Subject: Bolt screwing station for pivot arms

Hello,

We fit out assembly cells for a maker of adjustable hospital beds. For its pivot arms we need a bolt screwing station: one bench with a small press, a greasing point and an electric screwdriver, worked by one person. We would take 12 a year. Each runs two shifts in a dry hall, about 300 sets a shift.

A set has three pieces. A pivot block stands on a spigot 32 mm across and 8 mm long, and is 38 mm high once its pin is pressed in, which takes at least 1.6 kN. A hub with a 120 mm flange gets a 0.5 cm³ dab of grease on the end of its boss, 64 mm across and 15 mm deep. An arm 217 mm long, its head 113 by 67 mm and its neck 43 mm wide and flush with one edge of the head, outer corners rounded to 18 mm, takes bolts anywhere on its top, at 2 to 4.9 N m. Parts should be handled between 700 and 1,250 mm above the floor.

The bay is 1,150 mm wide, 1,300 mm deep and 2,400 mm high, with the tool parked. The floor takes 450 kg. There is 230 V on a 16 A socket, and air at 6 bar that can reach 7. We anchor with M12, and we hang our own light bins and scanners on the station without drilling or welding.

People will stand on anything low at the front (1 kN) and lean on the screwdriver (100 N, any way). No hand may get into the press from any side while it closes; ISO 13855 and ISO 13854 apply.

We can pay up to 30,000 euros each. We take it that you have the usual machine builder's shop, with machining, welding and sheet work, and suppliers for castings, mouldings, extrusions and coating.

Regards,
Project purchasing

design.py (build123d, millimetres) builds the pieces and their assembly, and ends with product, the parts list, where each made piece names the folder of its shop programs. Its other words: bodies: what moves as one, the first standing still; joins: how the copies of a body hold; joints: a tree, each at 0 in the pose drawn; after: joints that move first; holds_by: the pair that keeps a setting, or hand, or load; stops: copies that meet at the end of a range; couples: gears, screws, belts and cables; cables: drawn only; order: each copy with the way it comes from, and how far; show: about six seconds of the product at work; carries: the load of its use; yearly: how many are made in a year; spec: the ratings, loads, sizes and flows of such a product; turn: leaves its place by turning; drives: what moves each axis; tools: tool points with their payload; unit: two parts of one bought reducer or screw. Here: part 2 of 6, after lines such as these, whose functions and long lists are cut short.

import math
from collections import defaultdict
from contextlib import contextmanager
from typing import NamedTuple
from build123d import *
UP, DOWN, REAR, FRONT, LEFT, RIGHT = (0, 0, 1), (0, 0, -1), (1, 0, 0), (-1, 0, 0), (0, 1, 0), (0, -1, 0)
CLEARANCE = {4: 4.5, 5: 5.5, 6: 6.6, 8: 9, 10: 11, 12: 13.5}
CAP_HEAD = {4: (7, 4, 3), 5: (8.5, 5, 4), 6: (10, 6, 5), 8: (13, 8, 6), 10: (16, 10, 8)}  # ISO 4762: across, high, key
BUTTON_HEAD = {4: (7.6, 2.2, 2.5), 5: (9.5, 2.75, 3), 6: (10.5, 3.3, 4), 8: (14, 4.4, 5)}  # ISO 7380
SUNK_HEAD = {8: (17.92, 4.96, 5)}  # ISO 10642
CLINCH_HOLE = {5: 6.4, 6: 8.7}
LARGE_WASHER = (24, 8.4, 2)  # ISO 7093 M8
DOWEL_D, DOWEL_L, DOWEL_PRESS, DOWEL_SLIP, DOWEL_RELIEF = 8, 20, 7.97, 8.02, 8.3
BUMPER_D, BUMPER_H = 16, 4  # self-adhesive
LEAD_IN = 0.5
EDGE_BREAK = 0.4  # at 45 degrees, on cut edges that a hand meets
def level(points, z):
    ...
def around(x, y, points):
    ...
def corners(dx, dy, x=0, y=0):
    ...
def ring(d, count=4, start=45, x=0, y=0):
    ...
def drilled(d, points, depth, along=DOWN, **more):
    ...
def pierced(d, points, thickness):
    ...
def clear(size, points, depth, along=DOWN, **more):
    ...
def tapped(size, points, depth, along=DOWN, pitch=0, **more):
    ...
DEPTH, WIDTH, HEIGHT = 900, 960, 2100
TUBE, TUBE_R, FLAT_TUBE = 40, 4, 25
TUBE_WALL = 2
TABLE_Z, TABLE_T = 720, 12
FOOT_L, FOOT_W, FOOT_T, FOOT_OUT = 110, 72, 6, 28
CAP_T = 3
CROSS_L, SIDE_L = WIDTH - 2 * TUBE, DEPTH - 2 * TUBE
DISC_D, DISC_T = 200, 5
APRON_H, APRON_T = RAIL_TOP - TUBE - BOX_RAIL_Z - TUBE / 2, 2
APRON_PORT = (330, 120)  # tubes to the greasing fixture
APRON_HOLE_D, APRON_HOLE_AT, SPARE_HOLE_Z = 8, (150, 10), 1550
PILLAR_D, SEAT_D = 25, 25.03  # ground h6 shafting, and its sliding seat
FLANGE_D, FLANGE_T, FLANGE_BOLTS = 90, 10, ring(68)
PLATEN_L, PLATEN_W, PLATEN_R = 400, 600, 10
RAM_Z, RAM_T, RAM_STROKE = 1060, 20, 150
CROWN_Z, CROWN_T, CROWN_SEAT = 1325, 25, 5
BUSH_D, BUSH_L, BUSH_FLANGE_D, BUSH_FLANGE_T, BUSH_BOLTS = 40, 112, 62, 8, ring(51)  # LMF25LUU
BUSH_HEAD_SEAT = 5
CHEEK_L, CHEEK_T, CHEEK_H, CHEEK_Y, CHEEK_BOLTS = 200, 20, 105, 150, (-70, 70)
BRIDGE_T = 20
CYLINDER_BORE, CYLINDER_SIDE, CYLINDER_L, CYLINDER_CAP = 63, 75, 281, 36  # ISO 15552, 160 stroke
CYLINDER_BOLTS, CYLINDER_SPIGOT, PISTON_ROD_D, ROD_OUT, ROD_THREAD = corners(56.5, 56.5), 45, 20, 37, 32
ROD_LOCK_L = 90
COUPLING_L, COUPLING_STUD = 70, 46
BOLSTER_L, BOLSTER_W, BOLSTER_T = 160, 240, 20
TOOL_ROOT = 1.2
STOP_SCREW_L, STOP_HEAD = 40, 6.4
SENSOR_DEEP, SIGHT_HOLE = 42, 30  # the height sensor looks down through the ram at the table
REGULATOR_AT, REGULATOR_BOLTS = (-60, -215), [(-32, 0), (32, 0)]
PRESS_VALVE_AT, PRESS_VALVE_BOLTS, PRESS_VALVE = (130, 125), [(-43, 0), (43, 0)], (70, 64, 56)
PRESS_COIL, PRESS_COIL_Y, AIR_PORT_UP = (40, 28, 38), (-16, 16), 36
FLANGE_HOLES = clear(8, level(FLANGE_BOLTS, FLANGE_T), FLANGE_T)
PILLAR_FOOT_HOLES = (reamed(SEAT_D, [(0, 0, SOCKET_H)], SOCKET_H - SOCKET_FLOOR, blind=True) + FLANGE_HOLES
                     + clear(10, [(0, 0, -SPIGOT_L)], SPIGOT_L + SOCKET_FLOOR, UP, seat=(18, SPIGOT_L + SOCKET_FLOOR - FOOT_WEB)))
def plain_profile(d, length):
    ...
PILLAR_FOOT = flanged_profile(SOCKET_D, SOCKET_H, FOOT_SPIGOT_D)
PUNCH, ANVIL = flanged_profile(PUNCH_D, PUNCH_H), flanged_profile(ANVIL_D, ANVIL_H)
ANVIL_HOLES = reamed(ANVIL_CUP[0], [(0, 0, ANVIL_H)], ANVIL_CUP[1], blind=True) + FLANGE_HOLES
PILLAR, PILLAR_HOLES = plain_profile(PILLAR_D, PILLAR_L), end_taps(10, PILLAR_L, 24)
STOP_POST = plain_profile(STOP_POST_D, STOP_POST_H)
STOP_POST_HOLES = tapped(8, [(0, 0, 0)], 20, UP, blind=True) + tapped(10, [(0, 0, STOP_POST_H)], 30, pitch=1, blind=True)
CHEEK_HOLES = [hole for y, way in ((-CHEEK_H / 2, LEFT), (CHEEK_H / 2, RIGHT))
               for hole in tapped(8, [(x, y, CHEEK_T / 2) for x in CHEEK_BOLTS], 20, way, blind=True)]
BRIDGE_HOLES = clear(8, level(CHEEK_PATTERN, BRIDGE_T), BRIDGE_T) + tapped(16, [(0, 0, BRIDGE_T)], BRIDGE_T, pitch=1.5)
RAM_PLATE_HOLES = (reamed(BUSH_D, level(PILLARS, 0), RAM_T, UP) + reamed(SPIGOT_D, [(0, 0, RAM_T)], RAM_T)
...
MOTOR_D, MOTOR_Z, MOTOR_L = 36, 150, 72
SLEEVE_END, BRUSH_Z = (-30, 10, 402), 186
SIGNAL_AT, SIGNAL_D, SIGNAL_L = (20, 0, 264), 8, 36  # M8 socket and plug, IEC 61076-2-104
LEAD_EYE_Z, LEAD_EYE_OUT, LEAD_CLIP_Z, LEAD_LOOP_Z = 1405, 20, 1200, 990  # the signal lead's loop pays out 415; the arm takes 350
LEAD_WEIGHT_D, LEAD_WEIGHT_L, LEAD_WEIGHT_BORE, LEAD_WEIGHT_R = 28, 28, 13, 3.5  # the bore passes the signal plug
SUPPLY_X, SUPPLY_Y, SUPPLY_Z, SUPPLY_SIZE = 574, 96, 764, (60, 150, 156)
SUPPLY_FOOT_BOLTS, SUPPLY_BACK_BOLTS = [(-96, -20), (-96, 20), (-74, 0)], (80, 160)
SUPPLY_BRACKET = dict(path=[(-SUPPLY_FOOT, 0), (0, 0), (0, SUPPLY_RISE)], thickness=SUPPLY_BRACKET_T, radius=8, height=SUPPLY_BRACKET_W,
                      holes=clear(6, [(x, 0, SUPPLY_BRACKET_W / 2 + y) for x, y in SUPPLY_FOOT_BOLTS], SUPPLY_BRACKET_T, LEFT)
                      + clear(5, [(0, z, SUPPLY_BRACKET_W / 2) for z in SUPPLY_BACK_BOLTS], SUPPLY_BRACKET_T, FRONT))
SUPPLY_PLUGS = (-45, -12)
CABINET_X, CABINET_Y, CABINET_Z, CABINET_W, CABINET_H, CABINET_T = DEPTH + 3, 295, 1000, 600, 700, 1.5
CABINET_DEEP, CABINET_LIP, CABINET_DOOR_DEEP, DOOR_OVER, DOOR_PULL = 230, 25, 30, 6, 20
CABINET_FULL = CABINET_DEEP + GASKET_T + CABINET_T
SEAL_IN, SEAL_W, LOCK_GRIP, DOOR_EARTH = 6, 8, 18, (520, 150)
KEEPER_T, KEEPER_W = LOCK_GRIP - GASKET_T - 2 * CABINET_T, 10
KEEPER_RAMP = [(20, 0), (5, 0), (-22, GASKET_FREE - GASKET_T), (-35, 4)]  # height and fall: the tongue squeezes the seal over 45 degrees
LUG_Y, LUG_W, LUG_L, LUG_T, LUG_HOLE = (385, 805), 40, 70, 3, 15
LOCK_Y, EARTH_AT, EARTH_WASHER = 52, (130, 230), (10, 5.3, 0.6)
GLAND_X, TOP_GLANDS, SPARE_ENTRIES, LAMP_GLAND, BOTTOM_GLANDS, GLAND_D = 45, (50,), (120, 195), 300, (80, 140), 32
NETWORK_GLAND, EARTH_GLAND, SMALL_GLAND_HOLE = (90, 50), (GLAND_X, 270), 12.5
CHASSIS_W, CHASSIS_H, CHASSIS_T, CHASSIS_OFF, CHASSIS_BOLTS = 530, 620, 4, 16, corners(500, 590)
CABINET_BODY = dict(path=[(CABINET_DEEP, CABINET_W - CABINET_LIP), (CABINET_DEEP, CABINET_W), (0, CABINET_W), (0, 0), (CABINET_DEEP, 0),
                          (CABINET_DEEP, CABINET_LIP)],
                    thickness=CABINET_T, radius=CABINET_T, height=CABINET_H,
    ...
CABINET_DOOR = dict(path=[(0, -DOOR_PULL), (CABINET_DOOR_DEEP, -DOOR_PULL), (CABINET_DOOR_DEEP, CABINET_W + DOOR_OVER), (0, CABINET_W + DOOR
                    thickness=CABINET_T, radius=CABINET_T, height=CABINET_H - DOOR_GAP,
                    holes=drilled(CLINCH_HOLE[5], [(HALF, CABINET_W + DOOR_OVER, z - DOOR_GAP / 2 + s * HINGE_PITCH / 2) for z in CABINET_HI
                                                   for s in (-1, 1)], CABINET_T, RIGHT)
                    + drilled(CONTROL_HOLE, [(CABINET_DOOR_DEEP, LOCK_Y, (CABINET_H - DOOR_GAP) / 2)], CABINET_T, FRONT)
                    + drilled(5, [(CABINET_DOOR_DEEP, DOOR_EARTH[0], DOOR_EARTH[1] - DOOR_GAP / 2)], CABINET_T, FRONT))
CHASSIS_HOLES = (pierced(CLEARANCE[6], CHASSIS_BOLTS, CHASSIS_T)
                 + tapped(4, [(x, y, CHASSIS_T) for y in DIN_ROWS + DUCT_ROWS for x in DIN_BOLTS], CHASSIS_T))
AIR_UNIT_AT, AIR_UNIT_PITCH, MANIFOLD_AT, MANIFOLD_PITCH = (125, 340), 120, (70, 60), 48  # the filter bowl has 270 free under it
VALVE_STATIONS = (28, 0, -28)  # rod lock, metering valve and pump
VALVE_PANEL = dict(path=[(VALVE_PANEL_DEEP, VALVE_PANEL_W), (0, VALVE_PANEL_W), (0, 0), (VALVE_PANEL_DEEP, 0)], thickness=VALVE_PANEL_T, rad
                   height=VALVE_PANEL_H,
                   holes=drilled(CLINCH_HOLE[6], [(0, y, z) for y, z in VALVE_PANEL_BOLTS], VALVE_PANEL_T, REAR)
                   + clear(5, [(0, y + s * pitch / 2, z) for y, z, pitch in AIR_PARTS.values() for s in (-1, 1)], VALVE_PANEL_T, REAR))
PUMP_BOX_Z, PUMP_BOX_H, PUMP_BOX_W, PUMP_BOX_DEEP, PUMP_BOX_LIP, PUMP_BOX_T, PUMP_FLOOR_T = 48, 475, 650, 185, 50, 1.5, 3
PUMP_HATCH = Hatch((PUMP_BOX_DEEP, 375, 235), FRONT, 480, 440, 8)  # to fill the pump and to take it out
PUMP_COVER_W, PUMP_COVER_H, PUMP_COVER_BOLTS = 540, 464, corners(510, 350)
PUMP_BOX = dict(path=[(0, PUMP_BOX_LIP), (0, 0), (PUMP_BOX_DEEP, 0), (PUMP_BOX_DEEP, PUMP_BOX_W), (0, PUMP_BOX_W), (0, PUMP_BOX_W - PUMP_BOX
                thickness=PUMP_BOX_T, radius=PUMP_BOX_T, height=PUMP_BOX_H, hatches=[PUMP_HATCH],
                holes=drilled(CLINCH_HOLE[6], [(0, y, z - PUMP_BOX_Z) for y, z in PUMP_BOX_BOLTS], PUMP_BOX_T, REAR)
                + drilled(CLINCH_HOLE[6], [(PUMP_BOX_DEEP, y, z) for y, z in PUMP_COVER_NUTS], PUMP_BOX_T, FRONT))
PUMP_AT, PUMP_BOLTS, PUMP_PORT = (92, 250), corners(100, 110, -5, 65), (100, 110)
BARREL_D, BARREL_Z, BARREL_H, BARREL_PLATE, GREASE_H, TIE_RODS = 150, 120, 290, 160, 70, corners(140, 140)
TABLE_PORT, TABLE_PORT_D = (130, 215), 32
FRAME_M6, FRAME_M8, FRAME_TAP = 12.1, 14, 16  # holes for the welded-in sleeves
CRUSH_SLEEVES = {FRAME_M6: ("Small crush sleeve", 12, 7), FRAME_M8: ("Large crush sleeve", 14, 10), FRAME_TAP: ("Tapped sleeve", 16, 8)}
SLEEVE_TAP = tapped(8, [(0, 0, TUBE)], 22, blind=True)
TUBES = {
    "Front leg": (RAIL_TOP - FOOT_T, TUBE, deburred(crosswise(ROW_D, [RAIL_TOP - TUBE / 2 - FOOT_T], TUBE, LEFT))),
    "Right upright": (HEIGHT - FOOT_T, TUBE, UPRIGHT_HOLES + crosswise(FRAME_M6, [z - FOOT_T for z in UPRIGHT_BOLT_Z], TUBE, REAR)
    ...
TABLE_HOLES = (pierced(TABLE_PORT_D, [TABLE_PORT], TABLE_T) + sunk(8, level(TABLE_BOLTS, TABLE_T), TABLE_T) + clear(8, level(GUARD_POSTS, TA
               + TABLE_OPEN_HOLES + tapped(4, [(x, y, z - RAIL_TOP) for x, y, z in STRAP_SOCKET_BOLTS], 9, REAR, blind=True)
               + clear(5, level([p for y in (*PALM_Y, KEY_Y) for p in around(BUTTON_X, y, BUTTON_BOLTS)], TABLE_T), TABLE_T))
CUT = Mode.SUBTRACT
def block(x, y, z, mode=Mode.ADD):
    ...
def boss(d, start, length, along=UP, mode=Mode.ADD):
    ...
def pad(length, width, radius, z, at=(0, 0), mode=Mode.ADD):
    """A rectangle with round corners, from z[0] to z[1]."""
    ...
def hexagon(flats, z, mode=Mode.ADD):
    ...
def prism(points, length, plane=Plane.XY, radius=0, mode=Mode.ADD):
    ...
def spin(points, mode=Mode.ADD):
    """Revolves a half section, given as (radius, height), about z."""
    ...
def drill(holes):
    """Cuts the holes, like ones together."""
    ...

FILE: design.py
def tap_drill(hole):
    return math.ceil(10 * (hole.d - hole.pitch) - 1e-6) / 10


def chamfered(profile):
    """A stepped profile from axis to axis, with a lead-in on each outside corner."""
    points = [(0, profile[0][1]), *profile, (0, profile[-1][1])]
    out = [points[0]]
    for before, corner, after in zip(points, points[1:], points[2:]):
        back, on = (Vector(before) - Vector(corner)).normalized(), (Vector(after) - Vector(corner)).normalized()
        outside = on.cross(back).Z > 0
        out += [tuple(Vector(corner) + way * LEAD_IN)[:2] for way in (back, on)] if outside else [corner]
    return out + [points[-1]]


# ================================================================ Families of pieces


def turned(profile, holes=(), grooves=()):
    with BuildPart() as piece:
        spin(chamfered(profile))
        for d, low, high in grooves:
            spin([(d / 2, low), (d, low), (d, high), (d / 2, high)], CUT)
        drill(holes)
    return piece.part


def plate(length, width, thickness, radius, holes=(), at=(0, 0), broken=False):
    with BuildPart() as piece:
        pad(length, width, radius, (0, thickness), at)
        if broken:
            chamfer(piece.faces().filter_by(Axis.Z).edges(), EDGE_BREAK)
        drill(holes)
    return piece.part


def sleeve(outside, inside, length, start=0):
    with BuildPart() as piece:
        boss(outside, (0, 0, start), length)
        boss(inside, (0, 0, start), length, mode=CUT)
    return piece.part


def frame_tube(length, height, holes, broken=False):
    with BuildPart() as piece:
        with BuildSketch():
            RectangleRounded(TUBE, height, TUBE_R)
            RectangleRounded(TUBE - 2 * TUBE_WALL, height - 2 * TUBE_WALL, TUBE_R - TUBE_WALL, mode=CUT)
        extrude(amount=length)
        if broken:
            chamfer([edge for end in piece.faces().filter_by(Axis.Z) for edge in end.outer_wire().edges()], EDGE_BREAK)
        drill(holes)
    return piece.part


def profile_section():
    floor = CAVITY_W / 2 - (SLOT_DEPTH - CAVITY_STRAIGHT)
    side = [(HALF + 1, SLOT / 2), (HALF - LIP, SLOT / 2), (HALF - LIP, CAVITY_W / 2), (HALF - CAVITY_STRAIGHT, CAVITY_W / 2), (HALF - SLOT_DEPTH, floor)]
    with BuildSketch() as section:
        RectangleRounded(PROFILE, PROFILE, PROFILE_R)
        with PolarLocations(0, 4):
            Polygon(*side, *[(x, -y) for x, y in reversed(side)], align=None, mode=CUT)
        Circle(CORE_D / 2, mode=CUT)
    return section.sketch


def guard_profile(length, holes):
    with BuildPart() as piece:
        extrude(profile_section(), length)
        drill(holes)
    return piece.part


def pane(width, height, holes=(), notches=()):
    """A polycarbonate sheet that reaches into the slots round its opening; its lower corners clear the screw heads."""
    wide, high = width + 2 * PANE_SIDE, height + SLOT_DEPTH + PANE_TOP
    with BuildPart() as piece:
        with BuildSketch():
            Rectangle(wide, high, align=(Align.CENTER, Align.MIN))
            with Locations((-wide / 2, 0), (wide / 2, 0)):
                RectangleRounded(2 * PANE_NOTCH, 2 * PANE_NOTCH, 4, mode=CUT)
            for x, notch in notches:
                with Locations((x, 0)):
                    RectangleRounded(notch, 2 * NOTCH_H, 4, mode=CUT)
        extrude(amount=PANE_T)
        drill(holes)
    return piece.part


def folded(path, thickness, radius, height, holes, hatches=(), broken=False, capped=False):
    """A sheet whose outside follows the path, with a square bend to the left at each corner. Capped rims stay square for their weld."""
    outer = [Vector(p) for p in path]
    normals = [Vector(0, 0, 1).cross(b - a).normalized() * thickness for a, b in zip(outer, outer[1:])]
    inner = [outer[0] + normals[0], *[p + m + n for p, m, n in zip(outer[1:], normals, normals[1:])], outer[-1] + normals[-1]]
    with BuildPart() as piece:
        with BuildSketch() as section:
            Polygon(*outer, *reversed(inner), align=None)
            for bends, r in ((outer[1:-1], radius + thickness), (inner[1:-1], radius)):
                fillet([section.vertices().sort_by_distance(p)[0] for p in bends], r)
        extrude(amount=height, dir=UP)
        if broken:
            tips = [piece.edges().filter_by(Axis.Z).sort_by_distance(p)[0] for p in (outer[0], inner[0], outer[-1], inner[-1])]
            chamfer(tips if capped else [*piece.faces().filter_by(Axis.Z).edges(), *tips], EDGE_BREAK)
        for hatch in hatches:
            with BuildSketch(Plane(hatch.at, UP, hatch.along)):
                RectangleRounded(hatch.height, hatch.width, hatch.radius)
            extrude(amount=thickness, mode=CUT)
        drill(holes)
    return piece.part


# ================================================================ Made pieces: bench


def make_front_leg():
    return frame_tube(*TUBES["Front leg"])


def make_right_upright():
    return frame_tube(*TUBES["Right upright"])


def make_left_upright():
    return frame_tube(*TUBES["Left upright"])


def make_rear_post():
    return frame_tube(*TUBES["Rear post"])


def make_right_rail():
    return frame_tube(*TUBES["Right rail"])


def make_left_rail():
    return frame_tube(*TUBES["Left rail"])


def make_table_rail():
    return frame_tube(*TUBES["Table rail"])


def make_cross_rail():
    return frame_tube(*TUBES["Cross rail"])


def make_lamp_rail():
    return frame_tube(*TUBES["Lamp rail"], broken=True)


def make_box_rail():
    return frame_tube(*TUBES["Box rail"], broken=True)


def make_cabinet_rail():
    return frame_tube(*TUBES["Cabinet rail"])


def make_canopy_arm():
    return frame_tube(*TUBES["Canopy arm"])


def make_floor_side_rail():
    return frame_tube(*TUBES["Floor side rail"])


def make_floor_cross_rail():
    return frame_tube(*TUBES["Floor cross rail"])


def make_foot():
    anchors = [(s * 30, -FOOT_OUT / 2) for s in (-1, 1)]  # M12 floor anchors
    return plate(FOOT_L, FOOT_W, FOOT_T, 8, pierced(CLEARANCE[12], anchors, FOOT_T), at=(0, FOOT_W / 2 - FOOT_OUT))


def make_small_crush_sleeve():
    return sleeve(*CRUSH_SLEEVES[FRAME_M6][1:], TUBE)


def make_large_crush_sleeve():
    return sleeve(*CRUSH_SLEEVES[FRAME_M8][1:], TUBE)


def make_tapped_sleeve():
    with BuildPart() as piece:
        boss(FRAME_TAP, (0, 0, 0), TUBE)
        drill(SLEEVE_TAP)
    return piece.part


def make_tube_cap():
    return plate(TUBE, TUBE, CAP_T, TUBE_R)


def make_sign_disc():
    with BuildPart() as piece:
        boss(DISC_D, (0, 0, 0), DISC_T)
    return piece.part


def make_apron():
    holes = pierced(TABLE_PORT_D, [APRON_PORT], APRON_T) + pierced(APRON_HOLE_D, [APRON_HOLE_AT], APRON_T)
    return plate(CROSS_L, APRON_H, APRON_T, 3, holes, at=(WIDTH / 2, APRON_H / 2))


def make_table_top():
    deep = DEPTH - TUBE - 2
    return plate(deep, WIDTH, TABLE_T, 4, TABLE_HOLES, at=(deep / 2, WIDTH / 2), broken=True)


# ================================================================ Made pieces: press


def make_pillar_foot():
    return turned(PILLAR_FOOT, PILLAR_FOOT_HOLES)


def make_pillar():
    return turned(PILLAR, PILLAR_HOLES)


def make_crown_plate():
    return plate(PLATEN_L, PLATEN_W, CROWN_T, PLATEN_R, CROWN_PLATE_HOLES)


def make_ram_plate():
    return plate(PLATEN_L, PLATEN_W, RAM_T, PLATEN_R, RAM_PLATE_HOLES)


def make_cheek():
    return plate(CHEEK_L, CHEEK_H, CHEEK_T, 1, CHEEK_HOLES)


def make_bridge():
    return plate(CHEEK_L, 2 * CHEEK_Y + 2 * CHEEK_T, BRIDGE_T, 5, BRIDGE_HOLES)


def make_bolster():
    return plate(BOLSTER_L, BOLSTER_W, BOLSTER_T, 8, BOLSTER_HOLES)


def press_tool(profile, holes):
    with BuildPart() as piece:
        spin(chamfered(profile))
        fillet(piece.edges().filter_by(GeomType.CIRCLE).sort_by_distance((profile[-1][0], 0, FLANGE_T))[0], TOOL_ROOT)
        drill(holes)
    return piece.part


def make_punch():
    return press_tool(PUNCH, FLANGE_HOLES)


def make_anvil():
    return press_tool(ANVIL, ANVIL_HOLES)


def make_stop_post():
    return turned(STOP_POST, STOP_POST_HOLES)


def make_sensor_bracket():
    return folded(**SENSOR_BRACKET)


# ================================================================ Made pieces: guard and console


def make_corner_post():
    return guard_profile(*PROFILES["Corner post"])


def make_short_post():
    return guard_profile(*PROFILES["Short post"])


def make_upper_stile():
    return guard_profile(*PROFILES["Upper stile"])


def make_long_guard_rail():
    return guard_profile(*PROFILES["Long guard rail"])


def make_side_guard_rail():
    return guard_profile(*PROFILES["Side guard rail"])


def make_right_sill():
    return guard_profile(*PROFILES["Right sill"])


def make_left_sill():
    return guard_profile(*PROFILES["Left sill"])


def make_door_stile():
    return guard_profile(*PROFILES["Door stile"])


def make_door_rail():
    return guard_profile(*PROFILES["Door rail"])


def make_right_panel():
    return pane(*PANES["Right panel"])


def make_right_window():
    return pane(*PANES["Right window"])


def make_door_window():
    return pane(*PANES["Door window"])


def make_left_panel():
    return pane(*PANES["Left panel"])


def make_left_top_panel():
    return pane(*PANES["Left top panel"])


def make_left_window():
    return pane(*PANES["Left window"])


def make_left_strip():
    return pane(*PANES["Left strip"])


def make_front_window():
    return pane(*PANES["Front window"])


def make_rear_panel():
    return pane(*PANES["Rear panel"])


def make_rear_window():
    return pane(*PANES["Rear window"])


def make_left_skirt():
    return pane(*PANES["Left skirt"])


def make_front_strip():
    return pane(*PANES["Front strip"], notches=[(NOTCH_IN - (JAMB_Y[0] - GUARD_RIGHT) / 2, NARROW_NOTCH)])


def make_rear_skirt():
    middle = (GUARD_RIGHT + GUARD_LEFT) / 2
    return pane(*PANES["Rear skirt"], notches=[(LANES_Y - middle, WIDE_NOTCH), (GUARD_LEFT - NOTCH_IN - middle, NARROW_NOTCH)])


def make_right_skirt():
    ports = [(x - (CURTAIN_X + GUARD_REAR) / 2, AIR_TUBE_Z - TABLE_Z) for x in AIR_TUBE_X]
    return pane(*PANES["Right skirt"], pierced(9, ports, PANE_T))


def make_console_window():
    conduit, network = ((y - (GUARD_RIGHT + PANEL_POST_Y) / 2, CONDUIT_Z - MID_Z - HALF + SLOT_DEPTH) for y in (CONDUIT_Y, NETWORK_Y))
    return pane(*PANES["Console window"], pierced(CONDUIT_HOLE, [conduit], PANE_T) + pierced(NETWORK_HOLE, [network], PANE_T))


def make_door_stop():
    return plate(DOOR_STOP_W, DOOR_STOP_H, DOOR_STOP_T, 4, DOOR_STOP_HOLES, at=(0, DOOR_STOP_H / 2 - DOOR_STOP_HEEL))


def make_roof():
    holes = pierced(CLEARANCE[6], around(-GUARD_FRONT, -GUARD_RIGHT, ROOF_BOLTS), ROOF_T)
    holes += pierced(CONDUIT_HOLE, [(ROOF_PORT_X - GUARD_FRONT, CONDUIT_Y - GUARD_RIGHT)], ROOF_T)
    deep, wide = GUARD_REAR - GUARD_FRONT, GUARD_LEFT - GUARD_RIGHT
    return plate(deep + PROFILE, wide + PROFILE, ROOF_T, PROFILE_R, holes, at=(deep / 2, wide / 2))


def strap(length, height, thickness, pitch, size, broken=False):
    return plate(length, height, thickness, 3, pierced(CLEARANCE[size], [(-pitch / 2, 0), (pitch / 2, 0)], thickness), broken=broken)


def make_name_plate():
    return strap(NAME_PLATE_L, NAME_PLATE_H, NAME_PLATE_T, NAME_PLATE_PITCH, 5, broken=True)


def make_tie_plate():
    return strap(TIE_PLATE_L, TIE_PLATE_H, TIE_PLATE_T, TIE_PLATE_PITCH, 5)


def make_console_back():
    holes = pierced(CLEARANCE[5], CONSOLE_SPACERS + CONSOLE_BOLTS, CONSOLE_T) + pierced(GLAND_D + 0.5, [(0, CONDUIT_Z - CONSOLE_Z)], CONSOLE_T)
    holes += pierced(SMALL_GLAND_HOLE, [(NETWORK_Y - CONSOLE_Y, CONDUIT_Z - CONSOLE_Z)], CONSOLE_T)
    return plate(CONSOLE_W, CONSOLE_H, CONSOLE_T, CONSOLE_R, holes)


def make_console_wall():
    return folded(**CONSOLE_WALL)


def make_console_gasket():
    with BuildPart() as piece:
        for grow, mode in ((GASKET_RIM, Mode.ADD), (GASKET_RIM - GASKET_W, CUT)):
            pad(CONSOLE_W + 2 * grow, CONSOLE_H + 2 * grow, CONSOLE_R + grow, (0, GASKET_FREE), mode=mode)
    return piece.part


def make_console_face():
    with BuildPart() as piece:
        pad(CONSOLE_W, CONSOLE_H, CONSOLE_R, (0, CONSOLE_T))
        chamfer(piece.faces().filter_by(Axis.Z).edges(), EDGE_BREAK)
        pad(PANEL_BODY[0] + 1, PANEL_BODY[1] + 1, 2, (0, CONSOLE_T), (0, PANEL_UP), CUT)
        drill(pierced(CONTROL_HOLE, CONTROLS, CONSOLE_T) + pierced(CLEARANCE[5], CONSOLE_SPACERS, CONSOLE_T))
        drill(pierced(CLEARANCE[4], around(0, PANEL_UP, PANEL_BOLTS), CONSOLE_T))
    return piece.part


# ================================================================ Made pieces: greasing fixture and nest


def make_greaser_back():
    return plate(GREASER_IN - 1, GREASER_BACK_H, GREASER_T, 1, GREASER_BACK_HOLES)


def make_greaser_deck():
    return plate(GREASER - GREASER_SHEET, GREASER_IN, GREASER_T, 3, GREASER_DECK_HOLES, at=(GREASER_SHEET / 2, 0))


def make_greaser_cover():
    return folded(**GREASER_COVER)


def make_peg():
    return turned(PEG, PEG_HOLES)


def make_grease_nozzle():
    return turned(NOZZLE, NOZZLE_HOLES)


def make_nest_base():
    return plate(NEST_PLATE_L, NEST_PLATE_W, NEST_BASE_T, 3, NEST_BASE_HOLES)


def make_nest_post():
    return turned(NEST_POST, NEST_POST_HOLES)


def make_nest_plate():
    return plate(NEST_PLATE_L, NEST_PLATE_W, NEST_PLATE_T, 3, NEST_PLATE_HOLES)


def make_nest():
    with BuildPart() as piece:
        pad(NEST_L, NEST_W, 2, (0, NEST_H), NEST_SHIFT)
        for centre, length, width in NEST_POCKETS:
            pad(length, width, NEST_POCKET_R, (NEST_FLOOR, NEST_H), centre, CUT)
        drill(NEST_HOLES)
    return piece.part


def make_nest_tag():
    return strap(TAG_L, TAG_H, TAG_T, TAG_PITCH, 4)


# ================================================================ Made pieces: reaction arm


def make_column():
    return turned(COLUMN, COLUMN_HOLES)


def make_column_head():
    return plate(MAST_X[1] - MAST_X[0], MAST_W, MAST_H, 8, COLUMN_HEAD_HOLES, at=(sum(MAST_X) / 2, 0))


def make_hanger_pin():
    return turned(HANGER_PIN, HANGER_PIN_HOLES, grooves=HANGER_GROOVES)


def collar_outline():
    with BuildSketch() as outline:
        with Locations(((COLLAR_BACK + COLLAR_W / 2) / 2, 0)):
            RectangleRounded(COLLAR_W / 2 - COLLAR_BACK, COLLAR_W, 4)
    return outline.sketch


def make_stop_collar():
    with BuildPart() as piece:
        extrude(collar_outline(), COLLAR_T)
        drill(COLLAR_HOLES)
        block((COLLAR_BACK, 0), (-COLLAR_SLIT / 2, COLLAR_SLIT / 2), (0, COLLAR_T), CUT)
    return piece.part


def make_lift_buffer():
    return sleeve(BUFFER_D, PILLAR_D + 1, BUFFER_T)


def carriage_outline():
    side = CARRIAGE_W / 2
    with BuildSketch() as outline:
        Polygon((CARRIAGE_FRONT, -side), (CARRIAGE_REAR, -side), (CARRIAGE_REAR, side), (CARRIAGE_FRONT + CARRIAGE_NOSE[0], side),
                (CARRIAGE_FRONT, side - CARRIAGE_NOSE[1]), align=None)
        fillet(outline.vertices(), 3)
    return outline.sketch


def make_carriage():
    with BuildPart() as piece:
        extrude(carriage_outline(), CARRIAGE_H)
        block((CARRIAGE_FRONT, BEAM_REAR), (-CARRIAGE_W / 2, BEAM_T - CARRIAGE_W / 2), (0, CARRIAGE_H), CUT)  # the beam's rebate
        slot = [z - CARRIAGE_Z for z in SWIVEL_SLOT]
        block((SWIVEL_SLOT_END, CARRIAGE_REAR), (0, CARRIAGE_W / 2), slot, CUT)
        block((CARRIAGE_FRONT, CARRIAGE_REAR), (-CARRIAGE_W / 2, 0), slot, CUT)
        drill(CARRIAGE_HOLES)
    return piece.part

def hanger_outline():
    with BuildSketch() as outline:
        Circle(HANGER_D / 2)
        Rectangle(HANGER_REACH, HANGER_TONGUE, align=(Align.MIN, Align.CENTER))
        fillet(outline.vertices().group_by(Axis.X)[-2], HANGER_BLEND)
        fillet(outline.vertices().group_by(Axis.X)[-1], 1)
    return outline.sketch


def make_hanger_ring():
    with BuildPart() as piece:
        extrude(hanger_outline(), HANGER_T)
        drill(HANGER_RING_HOLES)
    return piece.part


def make_beam():
    top, heel = BEAM_H / 2, SWIVEL_SLOT[0] - ARM_Z  # the hanger pin passes over its heel
    with BuildPart() as piece:
        with BuildSketch() as outline:
            Polygon((BEAM_FRONT, -top), (BEAM_REAR, -top), (BEAM_REAR, heel), (CARRIAGE_FRONT, heel), (CARRIAGE_FRONT + heel - top, top), (BEAM_FRONT, top),
                    align=None)
            root, *outer = outline.vertices().sort_by_distance((CARRIAGE_FRONT, heel))
            fillet(outer, 2)
            fillet(outline.vertices().sort_by_distance(root)[0], HANGER_BLEND)
        extrude(amount=BEAM_T)
        drill(BEAM_HOLES)
    return piece.part


def make_bush_block():
    return plate(BLOCK_L, BEAM_H, BLOCK_T, 2, BUSH_BLOCK_HOLES, at=(BLOCK_L / 2, 0))


def make_reach_rod():
    return turned(REACH_ROD, REACH_ROD_HOLES)


def make_reach_buffer():
    return sleeve(WASHER_D, ROD_D - 0.4, WASHER_T)


def make_rod_head():
    with BuildPart() as piece:
        pad(HEAD_Y[1] - HEAD_Y[0], BEAM_H, 3, (0, HEAD_T), (-sum(HEAD_Y) / 2, 0))
        drill(ROD_HEAD_HOLES)
        block((0, -HEAD_Y[0]), (CLAMP_UP - CLAMP_T / 2, CLAMP_UP + CLAMP_T / 2 + GROOVE_PLAY), (HEAD_T - HEAD_GROOVE, HEAD_T), CUT)  # keeps the clamp level
    return piece.part


def make_rod_tail():
    return plate(TAIL_Y[1] - TAIL_Y[0], TAIL_H, TAIL_T, 3, ROD_TAIL_HOLES, at=(-sum(TAIL_Y) / 2, RODS_UP))


def clamp_half(start, end, holes):
    with BuildPart() as piece:
        pad(end - start, CLAMP_W, 2, (0, CLAMP_T), ((start + end) / 2, 0))
        boss(GRIP_D, (0, 0, 0), CLAMP_T, mode=CUT)
        drill(holes)
    return piece.part


def make_clamp_saddle():
    return clamp_half(CLAMP_GAP, CLAMP_BACK, CLAMP_SADDLE_HOLES)


def make_clamp_cap():
    return clamp_half(-CLAMP_CAP, -CLAMP_GAP, CLAMP_CAP_HOLES)


def make_supply_bracket():
    return folded(**SUPPLY_BRACKET)


# ================================================================ Made pieces: cabinet, valve panel, pump box


def make_cabinet_body():
    return folded(**CABINET_BODY)


def cabinet_end(holes):
    return plate(CABINET_FULL, CABINET_W, CABINET_T, 2 * CABINET_T, holes, at=(CABINET_FULL / 2, CABINET_W / 2), broken=True)


def make_cabinet_top():
    return cabinet_end(pierced(GLAND_D + 0.5, [(GLAND_X, y) for y in TOP_GLANDS + SPARE_ENTRIES], CABINET_T)
                       + pierced(SMALL_GLAND_HOLE, [(GLAND_X, LAMP_GLAND), NETWORK_GLAND], CABINET_T))


def make_cabinet_floor():
    return cabinet_end(pierced(GLAND_D + 0.5, [(GLAND_X, y) for y in BOTTOM_GLANDS], CABINET_T) + pierced(SMALL_GLAND_HOLE, [EARTH_GLAND], CABINET_T))


def make_cabinet_lug():
    return plate(LUG_W, LUG_L, LUG_T, 4, pierced(CRUSH_SLEEVES[FRAME_M8][2], [(0, 0)], LUG_T), at=(0, LUG_HOLE - LUG_L / 2))


def make_cabinet_door():
    return folded(**CABINET_DOOR, broken=True)


def make_cabinet_lip():
    return plate(CABINET_W - 2 * CABINET_LIP, CABINET_LIP, CABINET_T, 0.5)


def make_door_seal():
    """Soft polyurethane foam, 5 kPa when squeezed by a third: 100 N on the door, half of it at the lock."""
    with BuildPart() as piece:
        for inset, mode in ((SEAL_IN, Mode.ADD), (SEAL_IN + SEAL_W, CUT)):
            pad(CABINET_W - 2 * inset, CABINET_H - 2 * inset, 4, (0, GASKET_FREE), mode=mode)
    return piece.part


def make_hinge_shim():
    return plate(22, HINGE_H, DOOR_OVER, 4, pierced(CLEARANCE[6], [(0, s * HINGE_PITCH / 2) for s in (-1, 1)], DOOR_OVER))


def make_lock_keeper():
    with BuildPart() as piece:
        prism([(KEEPER_RAMP[-1][0], 0), (KEEPER_RAMP[0][0], 0), *[(x, KEEPER_T - fall) for x, fall in KEEPER_RAMP]], KEEPER_W)
    return piece.part


def make_lock_tongue():
    with BuildPart() as piece:
        pad(LOCK_Y - 2, 18, 6, (0, 3), (-(LOCK_Y - 2) / 2 + 10, 0))
        block((-4.1, 4.1), (-4.1, 4.1), (0, 3), CUT)  # the lock's 8 mm square
    return piece.part


def make_chassis_plate():
    return plate(CHASSIS_W, CHASSIS_H, CHASSIS_T, 5, CHASSIS_HOLES)


def make_valve_panel():
    return folded(**VALVE_PANEL, broken=True)


def make_pump_box():
    return folded(**PUMP_BOX, broken=True, capped=True)


def make_pump_box_cover():
    return plate(PUMP_COVER_W, PUMP_COVER_H, PUMP_BOX_T, PUMP_HATCH.radius, pierced(CLEARANCE[6], PUMP_COVER_BOLTS, PUMP_BOX_T), broken=True)


def pump_box_end(thickness, holes):
    return plate(PUMP_BOX_DEEP, PUMP_BOX_W, thickness, 2 * PUMP_BOX_T, holes, at=(PUMP_BOX_DEEP / 2, PUMP_BOX_W / 2), broken=True)


def make_pump_box_floor():
    return pump_box_end(PUMP_FLOOR_T, pierced(CLEARANCE[6], around(*PUMP_AT, PUMP_BOLTS), PUMP_FLOOR_T))


def make_pump_box_top():
    return pump_box_end(PUMP_BOX_T, pierced(TABLE_PORT_D, [PUMP_PORT], PUMP_BOX_T))


# ================================================================ Bought: fasteners


def shank(size, length):
    return [(0, -length), (size / 2 - 0.5, -length), (size / 2, 0.5 - length)]


def make_cap_screw(size, length):
    across, high, key = CAP_HEAD[size]
    with BuildPart() as piece:
        spin([*shank(size, length), (size / 2, 0), (across / 2, 0), (across / 2, 0.9 * high), (0.45 * across, high), (0, high)])
        hexagon(key, (0.45 * high, high), CUT)
    return piece.part


def make_button_screw(size, length):
    across, high, key = BUTTON_HEAD[size]
    with BuildPart() as piece:
        with BuildSketch(Plane.XZ):
            with BuildLine():
                Polyline((0.22 * across, high), (0, high), *shank(size, length), (size / 2, 0), (across / 2, 0), (across / 2, 0.15 * high))
                RadiusArc((0.22 * across, high), (across / 2, 0.15 * high), 0.6 * across)
            make_face()
        revolve(axis=Axis.Z)
        hexagon(key, (0.4 * high, high), CUT)
    return piece.part


def make_sunk_screw(size, length):
    across, high, key = SUNK_HEAD[size]
    with BuildPart() as piece:
        spin([*shank(size, length), (size / 2, -high), (across / 2, 0), (0, 0)])
        hexagon(key, (-0.7 * high, 0), CUT)
    return piece.part


def make_set_screw(size, length):
    with BuildPart() as piece:
        spin([*shank(size, length), (size / 2, 0), (0, 0)])
        hexagon(size / 2, (-3, 0), CUT)
    return piece.part


def nut(size, flats, height):
    with BuildPart() as piece:
        hexagon(flats, (0, height))
        boss(size, (0, 0, 0), height, mode=CUT)
    return piece.part


def make_frame_nut():
    return nut(8, 13, 6.8)


def make_lamp_nut():
    return nut(6, 10, 5.2)


def make_earth_nut():
    return nut(5, 8, 4.7)


def make_stop_nut():
    return nut(10, 16, 5)


def make_sensor_nut():
    return nut(12, 18, 6)


def make_lamp_gland_nut():
    return nut(12, 18, 6)


def make_cable_gland_nut():
    return make_lamp_gland_nut()


def make_rod_nut():
    return nut(16, 24, 8)


def make_panel_nut():
    return nut(CONTROL_D, 27, 5)


def make_gland_nut():
    return nut(GLAND_D, 41, 6)


def make_large_washer():
    return sleeve(*LARGE_WASHER)


def make_earth_washer():
    return sleeve(*EARTH_WASHER)


def grommet(wall):
    neck, lip, bore = TABLE_PORT_D / 2, TABLE_PORT_D / 2 + 2, TABLE_PORT_D / 2 - 4
    with BuildPart() as piece:
        spin([(bore, -3), (neck, -3), (lip, -1), (lip, 0), (neck, 0), (neck, wall), (lip, wall), (lip, wall + 1), (neck, wall + 3), (bore, wall + 3)])
    return piece.part


def make_table_grommet():
    return grommet(TABLE_T)


def make_apron_grommet():
    return grommet(APRON_T)


def make_pump_box_grommet():
    return grommet(PUMP_BOX_T)


def clinch_nut(size, across, high):
    with BuildPart() as piece:
        neck = CLINCH_HOLE[size] / 2
        spin([(size / 2, -0.9), (neck, -0.9), (neck, 0), (across / 2, 0), (across / 2, high), (size / 2, high)])
    return piece.part


def make_hinge_clinch_nut():
    return clinch_nut(5, 8.7, 2)


def make_box_clinch_nut():
    return clinch_nut(6, 11, 4)


def make_chassis_standoff():
    return sleeve(CLINCH_HOLE[6], 6, CHASSIS_OFF)


def make_earth_stud():
    return turned(plain_profile(5, 12))


def make_console_spacer():
    return nut(5, 10, CONSOLE_ROOM)


def make_dowel():
    return turned(plain_profile(DOWEL_D, DOWEL_L))


def make_slot_nut():
    """Its origin is on the profile's face, its length along y."""
    side = [(3.9, -0.7), (3.9, -LIP), (7.8, -LIP), (7.8, -5), (5.8, -7)]
    with BuildPart() as piece:
        prism(side + [(-x, z) for x, z in reversed(side)], 14, Plane.XZ.offset(-7))
        boss(5, (0, 0, -7), 7, mode=CUT)
        with Locations((0, 4.7, 1.5 - SLOT_DEPTH)):  # the sprung ball that keeps it in place
            Sphere(1.5)
        boss(3.6, (0, 4.7, -7), 1, DOWN)
    return piece.part


def make_bumper():
    with BuildPart() as piece:
        boss(BUMPER_D, (0, 0, 0), BUMPER_H, DOWN)
        fillet(piece.edges().sort_by(Axis.Z)[0], 1.5)
    return piece.part


def make_stop_screw():
    with BuildPart() as piece:
        spin([*shank(10, STOP_SCREW_L), (5, 0), (0, 0)])
        hexagon(16, (0, STOP_HEAD))
    return piece.part


# ================================================================ Bought: guides and air drive


def make_pillar_bushing():
    with BuildPart() as piece:
        bore, end = PILLAR_D / 2 + 0.02, BUSH_FLANGE_T - BUSH_L
        spin([(bore, end), (BUSH_D / 2 - 1, end), (BUSH_D / 2, end + 1), (BUSH_D / 2, 0), (BUSH_FLANGE_D / 2, 0), (BUSH_FLANGE_D / 2, BUSH_FLANGE_T),
              (bore, BUSH_FLANGE_T)])
        drill(clear(5, level(BUSH_BOLTS, BUSH_FLANGE_T), BUSH_FLANGE_T, seat=(9.5, BUSH_HEAD_SEAT)))
    return piece.part


def make_column_bushing():
    return make_pillar_bushing()


def swivel_race(seat, play):
    pitch, side, rib = (BUSH_D + SWIVEL_D) / 4 - play, SWIVEL_W / 2, SWIVEL_W / 4 - play
    with BuildPart() as piece:
        spin([(seat / 2, -side), (pitch, -side), (pitch, -rib), (pitch + 1, -rib), (pitch + 1, rib), (pitch, rib), (pitch, side), (seat / 2, side)])
    return piece.part


def make_swivel_inner_ring():
    return swivel_race(BUSH_D, 0.03)


def make_swivel_outer_ring():
    return swivel_race(SWIVEL_D, 0)


def make_swivel_spacer():
    return sleeve(SPACER_D, BUSH_D + 0.1, SPACER_T)


def make_reach_bushing():
    return turned(plain_profile(SLIDE_BUSH_D, SLIDE_BUSH_L), drilled(ROD_D + 0.04, [(0, 0, SLIDE_BUSH_L)], SLIDE_BUSH_L))


ROD_LOCK_HOLES = tapped(8, level(CYLINDER_BOLTS, 0), 18, UP) + tapped(8, level(CYLINDER_BOLTS, ROD_LOCK_L), 18)
PISTON_TOP, PISTON_H = ROD_LOCK_L + CYLINDER_L - CYLINDER_CAP, 49
SEAL_Z = (PISTON_TOP - 12, PISTON_TOP - PISTON_H + 6)
PORT_D, PORT_PITCH, PORT_Z = 16.662, 1.337, (ROD_LOCK_L + CYLINDER_CAP / 2, PISTON_TOP + CYLINDER_CAP / 2)  # G3/8
CYLINDER_PORTS = tapped(PORT_D, [(CYLINDER_SIDE / 2, 0, z) for z in PORT_Z], 11, FRONT, PORT_PITCH)
REED_Y, REED_Z = 16, [PISTON_TOP - PISTON_H / 2 - z for z in (0, RAM_STROKE)]


def make_rod_lock():
    with BuildPart() as piece:
        pad(CYLINDER_SIDE, CYLINDER_SIDE, 8, (0, ROD_LOCK_L))
        boss(CYLINDER_SPIGOT - 0.1, (0, 0, 0), 20, DOWN)
        boss(PISTON_ROD_D + 0.1, (0, 0, -20), ROD_LOCK_L + 20, mode=CUT)
        drill(ROD_LOCK_HOLES)
        boss(14, (0, -CYLINDER_SIDE / 2, ROD_LOCK_L / 2), 16, RIGHT)
        boss(16, (-CYLINDER_SIDE / 2, 0, ROD_LOCK_L / 2), 12, FRONT)  # hand release, reached through the door
        boss(8, (-CYLINDER_SIDE / 2 - 7, 0, ROD_LOCK_L / 2), 70, RIGHT)
    return piece.part


def reed_foot(plane, mode):
    prism([(0, -1.5), (0, 1.5), (-3, 3.5), (-3, -3.5)], 28, plane, mode=mode)


def make_cylinder_barrel():
    top = ROD_LOCK_L + CYLINDER_L
    with BuildPart() as piece:
        pad(CYLINDER_SIDE - 4, CYLINDER_SIDE - 4, 12, (ROD_LOCK_L, top))
        for low in (ROD_LOCK_L, top - CYLINDER_CAP):
            pad(CYLINDER_SIDE, CYLINDER_SIDE, 8, (low, low + CYLINDER_CAP))
        boss(CYLINDER_BORE, (0, 0, ROD_LOCK_L + CYLINDER_CAP), CYLINDER_L - 2 * CYLINDER_CAP, mode=CUT)
        boss(PISTON_ROD_D + 0.1, (0, 0, ROD_LOCK_L), CYLINDER_CAP, mode=CUT)
        for point in level(CYLINDER_BOLTS, ROD_LOCK_L):  # tie rods
            boss(8, point, 16, DOWN)
        drill(CYLINDER_PORTS)
        for z, way in zip(PORT_Z, (UP, DOWN)):
            boss(8, (18, 0, z), CYLINDER_SIDE, REAR, CUT)
            boss(7, (22, 0, z), CYLINDER_CAP / 2, way, CUT)
        for z in REED_Z:
            reed_foot(Plane((CYLINDER_SIDE / 2 - 2, REED_Y, z - 14)), CUT)
    return piece.part


def make_piston_rod():
    with BuildPart() as piece:
        boss(16, (0, 0, -ROD_OUT), ROD_THREAD, DOWN)
        boss(PISTON_ROD_D, (0, 0, -ROD_OUT), ROD_OUT + PISTON_TOP)
        boss(CYLINDER_BORE - 0.2, (0, 0, PISTON_TOP), PISTON_H, DOWN)
        for z in SEAL_Z:
            spin([(26.5, z), (32, z), (32, z + 6), (26.5, z + 6)], CUT)
    return piece.part


def make_piston_seal():
    return sleeve(CYLINDER_BORE + 1.2, 53, 6)  # its free size


def make_port_throttle():
    with BuildPart() as piece:
        boss(24, (0, 0, 0), 34)
        hexagon(19, (34, 42))
        boss(16, (0, 0, 20), 30, FRONT)
        boss(PORT_D, (0, 0, 0), 9, DOWN)
        boss(8, (0, 0, -9), 33, mode=CUT)
        boss(6, (0, 0, 20), 30, FRONT, CUT)
    return piece.part


def make_cylinder_switch():
    with BuildPart() as piece:
        block((0, 6), (-4, 4), (-14, 14))
        reed_foot(Plane.XY.offset(-14), Mode.ADD)
    return piece.part


def make_floating_coupling():
    with BuildPart() as piece:
        boss(16, (0, 0, 0), COUPLING_STUD, DOWN)
        boss(45, (0, 0, 0), 34)
        hexagon(30, (34, COUPLING_L))
        boss(16, (0, 0, COUPLING_L), 28, DOWN, CUT)
    return piece.part


def make_force_regulator():
    with BuildPart() as piece:
        pad(80, 44, 4, (0, 4))
        pad(46, 46, 6, (4, 62))
        spin([(0, 62), (21, 62), (16, 84), (19, 84), (19, 108), (16, 111), (0, 111)])
        boss(42, (0, -23, AIR_PORT_UP), 20, RIGHT)
        drill(clear(6, level(REGULATOR_BOLTS, 4), 4))
    return piece.part


def make_press_valve():
    length, width, high = PRESS_VALVE
    with BuildPart() as piece:
        pad(length + 30, width, 4, (0, 4))
        pad(length, width, 4, (4, high))
        for y in PRESS_COIL_Y:
            pad(*PRESS_COIL[:2], 4, (high, high + PRESS_COIL[2]), (0, y))
        boss(24, (0, width / 2, AIR_PORT_UP), 45, LEFT)  # silencer
        drill(clear(6, level(PRESS_VALVE_BOLTS, 4), 4))
    return piece.part


def make_part_sensor():
    return turned(plain_profile(12, 50))


def make_height_sensor():
    with BuildPart() as piece:
        boss(12, (0, 0, 0), 14, DOWN)
        pad(22, 56, 3, (0, SENSOR_DEEP), (0, -14))
        block((-6, 6), (-42, -41), (SENSOR_DEEP / 2 - 12, SENSOR_DEEP / 2 + 12), CUT)  # the window, in its underside
    return piece.part


def air_bolts(pitch):
    return tapped(5, [(s * pitch / 2, 0, 0) for s in (-1, 1)], 12, UP)


def make_air_unit():
    with BuildPart() as piece:
        pad(190, 44, 4, (0, 52))
        boss(30, (72, 22, 28), 26, LEFT)  # lockable valve
        boss(12, (72, -22, 28), 28, RIGHT)  # shop air plug
        boss(34, (24, 22, 28), 56, LEFT)  # regulator
        boss(38, (24, -22, 28), 84, RIGHT)  # filter bowl
        boss(36, (24, 0, 52), 14)  # gauge
        block((-40, -8), (22, 70), (12, 44))  # coil of the soft-start and dump valve
        block((-88, -56), (22, 54), (12, 44))  # pressure switch
        drill(air_bolts(AIR_UNIT_PITCH))
    return piece.part


def make_valve_manifold():
    with BuildPart() as piece:
        pad(112, 64, 3, (0, 26))
        for x in VALVE_STATIONS:
            pad(22, 72, 2, (26, 58), (x, 0))
            pad(22, 34, 4, (28, 56), (x, 52))
        drill(air_bolts(MANIFOLD_PITCH))
    return piece.part


def make_metering_valve():
    with BuildPart() as piece:
        boss(10, (0, 0, 0), GREASER_T)
        boss(6, (0, 0, GREASER_T), NOZZLE_H)
        hexagon(32, (-50, 0))
        boss(40, (0, 0, -50), 60, DOWN)
        boss(NOZZLE_BORE, (0, 0, -110), 110 + GREASER_T + NOZZLE_H, mode=CUT)
    return piece.part


# ================================================================ Bought: grease pump


def make_pump_foot():
    with BuildPart() as piece:
        block((-90, 60), (-10, 150), (0, 10))
        block((-46, -40), (-10, 150), (10, 100))
        for y in (-4, 150):
            prism([(-90, 10), (-46, 10), (-46, 100)], 6, Plane.XZ.offset(-y))
        drill(tapped(6, level(PUMP_BOLTS, 0), 10, UP))
    return piece.part


def make_pump_body():
    with BuildPart() as piece:
        pad(100, 230, 8, (10, BARREL_Z - 14), (10, 40))
        pad(BARREL_PLATE, BARREL_PLATE, 8, (BARREL_Z - 14, BARREL_Z))
        boss(20, (10, -75, 60), 22, RIGHT)  # outlet
        boss(14, (60, -42, 70), 20, REAR)  # filling nipple, behind the cover
    return piece.part


def make_pump_air_motor():
    with BuildPart() as piece:
        boss(92, (-5, 155, 72), 165, LEFT)
        for x, z in corners(80, 80, -5, 72):
            boss(8, (x, 155, z), 165, LEFT)
        block((-55, 45), (155, 167), (22, 122))
    return piece.part


def make_pump_end_cap():
    with BuildPart() as piece:
        block((-57, 47), (320, 350), (20, 124))
        fillet(piece.edges().filter_by(Axis.Y), 10)
        boss(14, (-5, 335, 124), 14)
    return piece.part


def make_grease_barrel():
    return sleeve(BARREL_D, BARREL_D - 8, BARREL_H, BARREL_Z)


def make_grease_follower():
    with BuildPart() as piece:
        boss(BARREL_D - 8, (0, 0, BARREL_Z), GREASE_H)
        boss(BARREL_D - 16, (0, 0, BARREL_Z), GREASE_H - 6, mode=CUT)
    return piece.part


def make_follower_spring():
    wire, turns = 5, 9
    height = BARREL_H - GREASE_H - wire
    with BuildPart() as piece:
        with BuildLine():
            coil = Helix(height / turns, height, 52, center=(0, 0, BARREL_Z + GREASE_H + wire / 2))
        with BuildSketch(Plane(coil @ 0, z_dir=coil % 0)):
            Circle(wire / 2)
        sweep(is_frenet=True)
    return piece.part


def make_barrel_lid():
    top = BARREL_Z + BARREL_H
    with BuildPart() as piece:
        pad(BARREL_PLATE, BARREL_PLATE, 8, (top, top + 12))
        for x, y in TIE_RODS:
            boss(8, (x, y, BARREL_Z), BARREL_H + 22)
    return piece.part


# ================================================================ Bought: screwdriver


def shell_body(inset=0, mode=Mode.ADD):
    rows = []
    for k, (z, deep, wide, corner) in enumerate(SHELL_ROWS):
        end = inset * ((k == 0) - (k == len(SHELL_ROWS) - 1))
        with BuildSketch(Plane.XY.offset(z + end)) as row:
            RectangleRounded(deep - 2 * inset, wide - 2 * inset, corner - inset)
        rows.append(row.sketch)
    loft(rows, ruled=True, mode=mode)


def shell_half(side):
    low, top = SHELL_ROWS[0][0], SHELL_ROWS[-1][0]
    with BuildPart() as piece:
        shell_body()
        boss(16, (0, 0, BRUSH_Z), 27.5, FRONT)
        boss(SIGNAL_D + 5, SIGNAL_AT, 7, REAR)
        shell_body(SHELL_WALL, CUT)
        boss(SIGNAL_D, SIGNAL_AT, 7, REAR, CUT)
        boss(40, (0, 0, low), SHELL_WALL, mode=CUT)
        boss(14, (0, 0, top), SHELL_WALL, DOWN, CUT)
        boss(9, (0, 0, BRUSH_Z), 30, FRONT, CUT)  # brush cap
        block((-30, 0), (-8, 8), (212, 222), CUT)  # reversing switch
        for x, z in SHELL_SCREWS:
            boss(4, (0.6 * x, 0, z), 30, (0, side, 0), CUT)
        for z in range(196, 220, 6):  # vents
            block((-6, 6), (-30, 30), (z, z + 2), CUT)
        split(bisect_by=Plane.XZ, keep=Keep.BOTTOM if side > 0 else Keep.TOP)
    return piece.part


def make_driver_left_shell():
    return shell_half(1)


def make_driver_right_shell():
    return shell_half(-1)


def make_driver_grip():
    grip, room = GRIP_D / 2, MOTOR_D / 2
    with BuildPart() as piece:
        spin([(9, 22), (15, 22), (15, 48), (21, 48), (26, 54), (26, 72), (grip, 78), (grip, 166), (20, 166), (20, 176), (room, 176), (room, 110), (14, 110),
              (14, 50),
              (12.5, 50), (12.5, 36), (9, 36)])
    return piece.part


def make_torque_sleeve():
    with BuildPart() as piece:
        spin([(10, 12), (16, 12), (18.5, 15), (18.5, 46), (15, 46), (15, 22), (10, 22)])
        for x, y in ring(39, 12):
            boss(4, (x, y, 12), 28, mode=CUT)
    return piece.part


def make_driver_spindle():
    with BuildPart() as piece:
        shaft = SPINDLE_D / 2
        spin([(0, 0), (7, 0), (9, 2), (9, 18), (shaft, 18), (shaft, 92), (13, 92), (13, 98), (shaft, 98), (shaft, STAGE_Z[0] - 6), (0, STAGE_Z[0] - 6)])
        hexagon(BIT_HEX, (0, BIT_IN), CUT)
    return piece.part


def make_driver_bit():
    with BuildPart() as piece:
        hexagon(BIT_HEX, (-6, BIT_IN))
        boss(4.6, (0, 0, -6), BIT_OUT - 16, DOWN)
        hexagon(4, (-BIT_OUT, 10 - BIT_OUT))
    return piece.part


def make_spindle_needle_bearing():
    return sleeve(18, SPINDLE_D + 0.04, 12, 23)  # HK1212


def make_spindle_ball_bearing():
    return sleeve(28, SPINDLE_D + 0.04, 8, 98)  # 6001


def make_clutch_spring():
    return sleeve(24, 17, 47, 36)


def make_clutch_ring():
    """The pressure ring with its four balls."""
    with BuildPart() as piece:
        spin([(6.5, 83), (13.5, 83), (13.5, 89), (6.5, 89)])
        with Locations(*level(ring(20), 89.5)):
            Sphere(2.5)
    return piece.part


def make_ring_gear():
    return sleeve(MOTOR_D, RING_D + 0.1, MOTOR_Z - 110, 110)


PLANETS = ring(SUN_D + PLANET_D)


def carrier(z, sun):
    with BuildPart() as piece:
        boss(RING_D - 2, (0, 0, z), 6, DOWN)
        for x, y in PLANETS:
            boss(4, (x, y, z), PLANET_H)
        if sun:
            boss(SUN_D - 0.1, (0, 0, z), z - STAGE_Z[0] - 0.2, DOWN)
    return piece.part


def make_output_carrier():
    return carrier(STAGE_Z[0], sun=False)


def make_first_carrier():
    return carrier(STAGE_Z[1], sun=True)


def make_planet():
    return sleeve(PLANET_D, 4, PLANET_H)


def make_motor_stator():
    top = MOTOR_Z + MOTOR_L
    with BuildPart() as piece:
        spin([(2.52, MOTOR_Z), (MOTOR_D / 2, MOTOR_Z), (MOTOR_D / 2, top), (2.52, top), (2.52, top - 6), (12, top - 6), (12, MOTOR_Z + 6), (2.52, MOTOR_Z + 6)])
        boss(9, (-15, 0, BRUSH_Z), 13, FRONT)  # brush cap
    return piece.part


def make_motor_rotor():
    top = MOTOR_Z + MOTOR_L
    with BuildPart() as piece:
        boss(SUN_D - 0.1, (0, 0, STAGE_Z[1] + 0.2), PLANET_H)
        boss(5, (0, 0, STAGE_Z[1] + 1), top - STAGE_Z[1])
        boss(23, (0, 0, MOTOR_Z + 6.2), MOTOR_L - 12.4)
    return piece.part


def make_driver_switch():
    """The trip and reversing switches on the motor's end."""
    top = MOTOR_Z + MOTOR_L
    with BuildPart() as piece:
        block((-22, -6), (-8, 8), (top, top + 24))
        block((-28, -19), (-8, 8), (212, top))
    return piece.part


def make_driver_plug():
    """The keyed five-pin plug, its locking ring and the lead's spring sleeve."""
    top = SHELL_ROWS[-1][0]
    with BuildPart() as piece:
        with BuildLine():
            path = TangentArc((0, 0, top + 10), SLEEVE_END, tangent=UP)
        with BuildSketch(Plane.XY.offset(top + 10)):
            Circle(7)
        sweep(path=path)
        boss(20, (0, 0, top), 12)
        boss(14, (0, 0, top), 12, DOWN)
    return piece.part


def make_signal_plug():
    """The socket in the shell with its keyed plug, locking ring and strain relief."""
    with BuildPart() as piece:
        spin([(0, 0), (SIGNAL_D / 2, 0), (SIGNAL_D / 2, 7), (5.5, 7), (5.5, 15), (4.5, 15), (4.5, 26), (3, SIGNAL_L), (0, SIGNAL_L)])
    return piece.part


def make_lead_eye():
    with BuildPart() as piece:
        spin([*shank(5, 7), (2.5, 0), (7, 0), (7, 3), (3, LEAD_EYE_OUT - 9), (0, LEAD_EYE_OUT - 9)])
        with Locations((0, 0, LEAD_EYE_OUT)):
            Torus(9, 2.5, rotation=(0, 90, 0))
    return piece.part


def make_lead_weight():
    """A steel ring that rides in the bottom of the signal cable's loop; the cable runs through its rounded mouths."""
    with BuildPart() as piece:
        Cylinder(LEAD_WEIGHT_D / 2, LEAD_WEIGHT_L)
        Hole(LEAD_WEIGHT_BORE / 2)
        fillet(piece.edges().filter_by(GeomType.CIRCLE), LEAD_WEIGHT_R)
    return piece.part


def make_cable_tie():
    return sleeve(19, 7, 7)


def make_supply_case():
    deep, wide, high = SUPPLY_SIZE
    with BuildPart() as piece:
        pad(deep, wide, 4, (0, high), (-deep / 2, 0))
        block((2 - deep, -2), (3 - wide / 2, wide / 2 - 3), (2, high - 2), CUT)
        mouths = [(0, 0, TABLE_Z + z - SUPPLY_Z) for z in SUPPLY_BACK_BOLTS]
        for mouth in mouths:
            boss(12, mouth, 12, FRONT)
        drill(tapped(5, mouths, 11, FRONT) + drilled(16, [(-deep / 2, y, high) for y in SUPPLY_PLUGS], 2))
    return piece.part


def make_supply_board():
    with BuildPart() as piece:
        block((-14, -12), (-65, 65), (10, 135))
        block((-48, -14), (5, 50), (30, 80))
        for y in (-45, -20):
            boss(20, (-14, y, 50), 32, FRONT)
    return piece.part


def make_supply_plug():
    with BuildPart() as piece:
        spin([(0, -10), (8, -10), (8, 0), (15, 0), (15, 18), (11, 36), (6, 54), (0, 54)])
    return piece.part


# ================================================================ Bought: spring balancer; its axis is z, its top +y

BALANCER_LUGS = ring(2 * BALANCER_R + 8, 4, 0)
HANGER_BOSS = 82
BALANCER_EYE = HANGER_Z + PIN_NECK / 2 - EYE_BORE / 2 - BALANCER_Z


def swivel(mouth, way, mode):
    """The hook's shank and its head, captive in the hanger boss."""
    boss(12, mouth, 9, way, mode)
    boss(17, Vector(mouth) + Vector(way) * 9, 4, way, mode)


def make_balancer_case():
    with BuildPart() as piece:
        spin([(0, -50), (26, -50), (36, -45), (58, -22), (72, 6), (BALANCER_R, 18), (BALANCER_R, 35), (0, 35)])
        for x, y in BALANCER_LUGS:
            boss(16, (x, y, 21), 14)
        boss(22, (0, HANGER_BOSS, 0), 32, RIGHT)
        block((-16, 16), (-74, -20), (-44, 12))  # rope mouth
        spin([(0, -46), (25, -46), (34, -41), (55, -19), (68, 7), (BALANCER_R - 4, 18), (BALANCER_R - 4, 35), (0, 35)], CUT)
        block((-10, 10), (-74, -20), (-36, 6), CUT)
        boss(12, (0, 0, -50), 4, mode=CUT)
        swivel((0, HANGER_BOSS, 0), RIGHT, CUT)
    return piece.part

def make_balancer_cover():
    with BuildPart() as piece:
        spin([(BALANCER_R, 35), (BALANCER_R - 1, 46), (68, 53), (40, 57), (0, 58), (0, 54), (40, 53), (66, 50), (BALANCER_R - 4, 45), (BALANCER_R - 4, 35)])
        for x, y in BALANCER_LUGS:
            boss(15, (x, y, 35), 8)
            boss(8, (x, y, 43), 4)
    return piece.part


def make_balancer_shaft():
    """With the worm wheel and the worm that set the preload."""
    with BuildPart() as piece:
        boss(12, (0, 0, -50), 103)
        spin([(0, -62), (12, -62), (18, -57), (18, -50), (0, -50)])
        boss(9, (20, -22, -55), 44, LEFT)
    return piece.part


def make_balancer_drum():
    steps = [p for k in range(7) for p in ((24 + 5 * k, -38 + 6 * k), (24 + 5 * k, -32 + 6 * k))]  # rope grooves
    with BuildPart() as piece:
        spin([(14, -38), *steps, (62, 10), (64, 18), (64, 44), (61, 44), (61, 18), (14, 18)])
    return piece.part
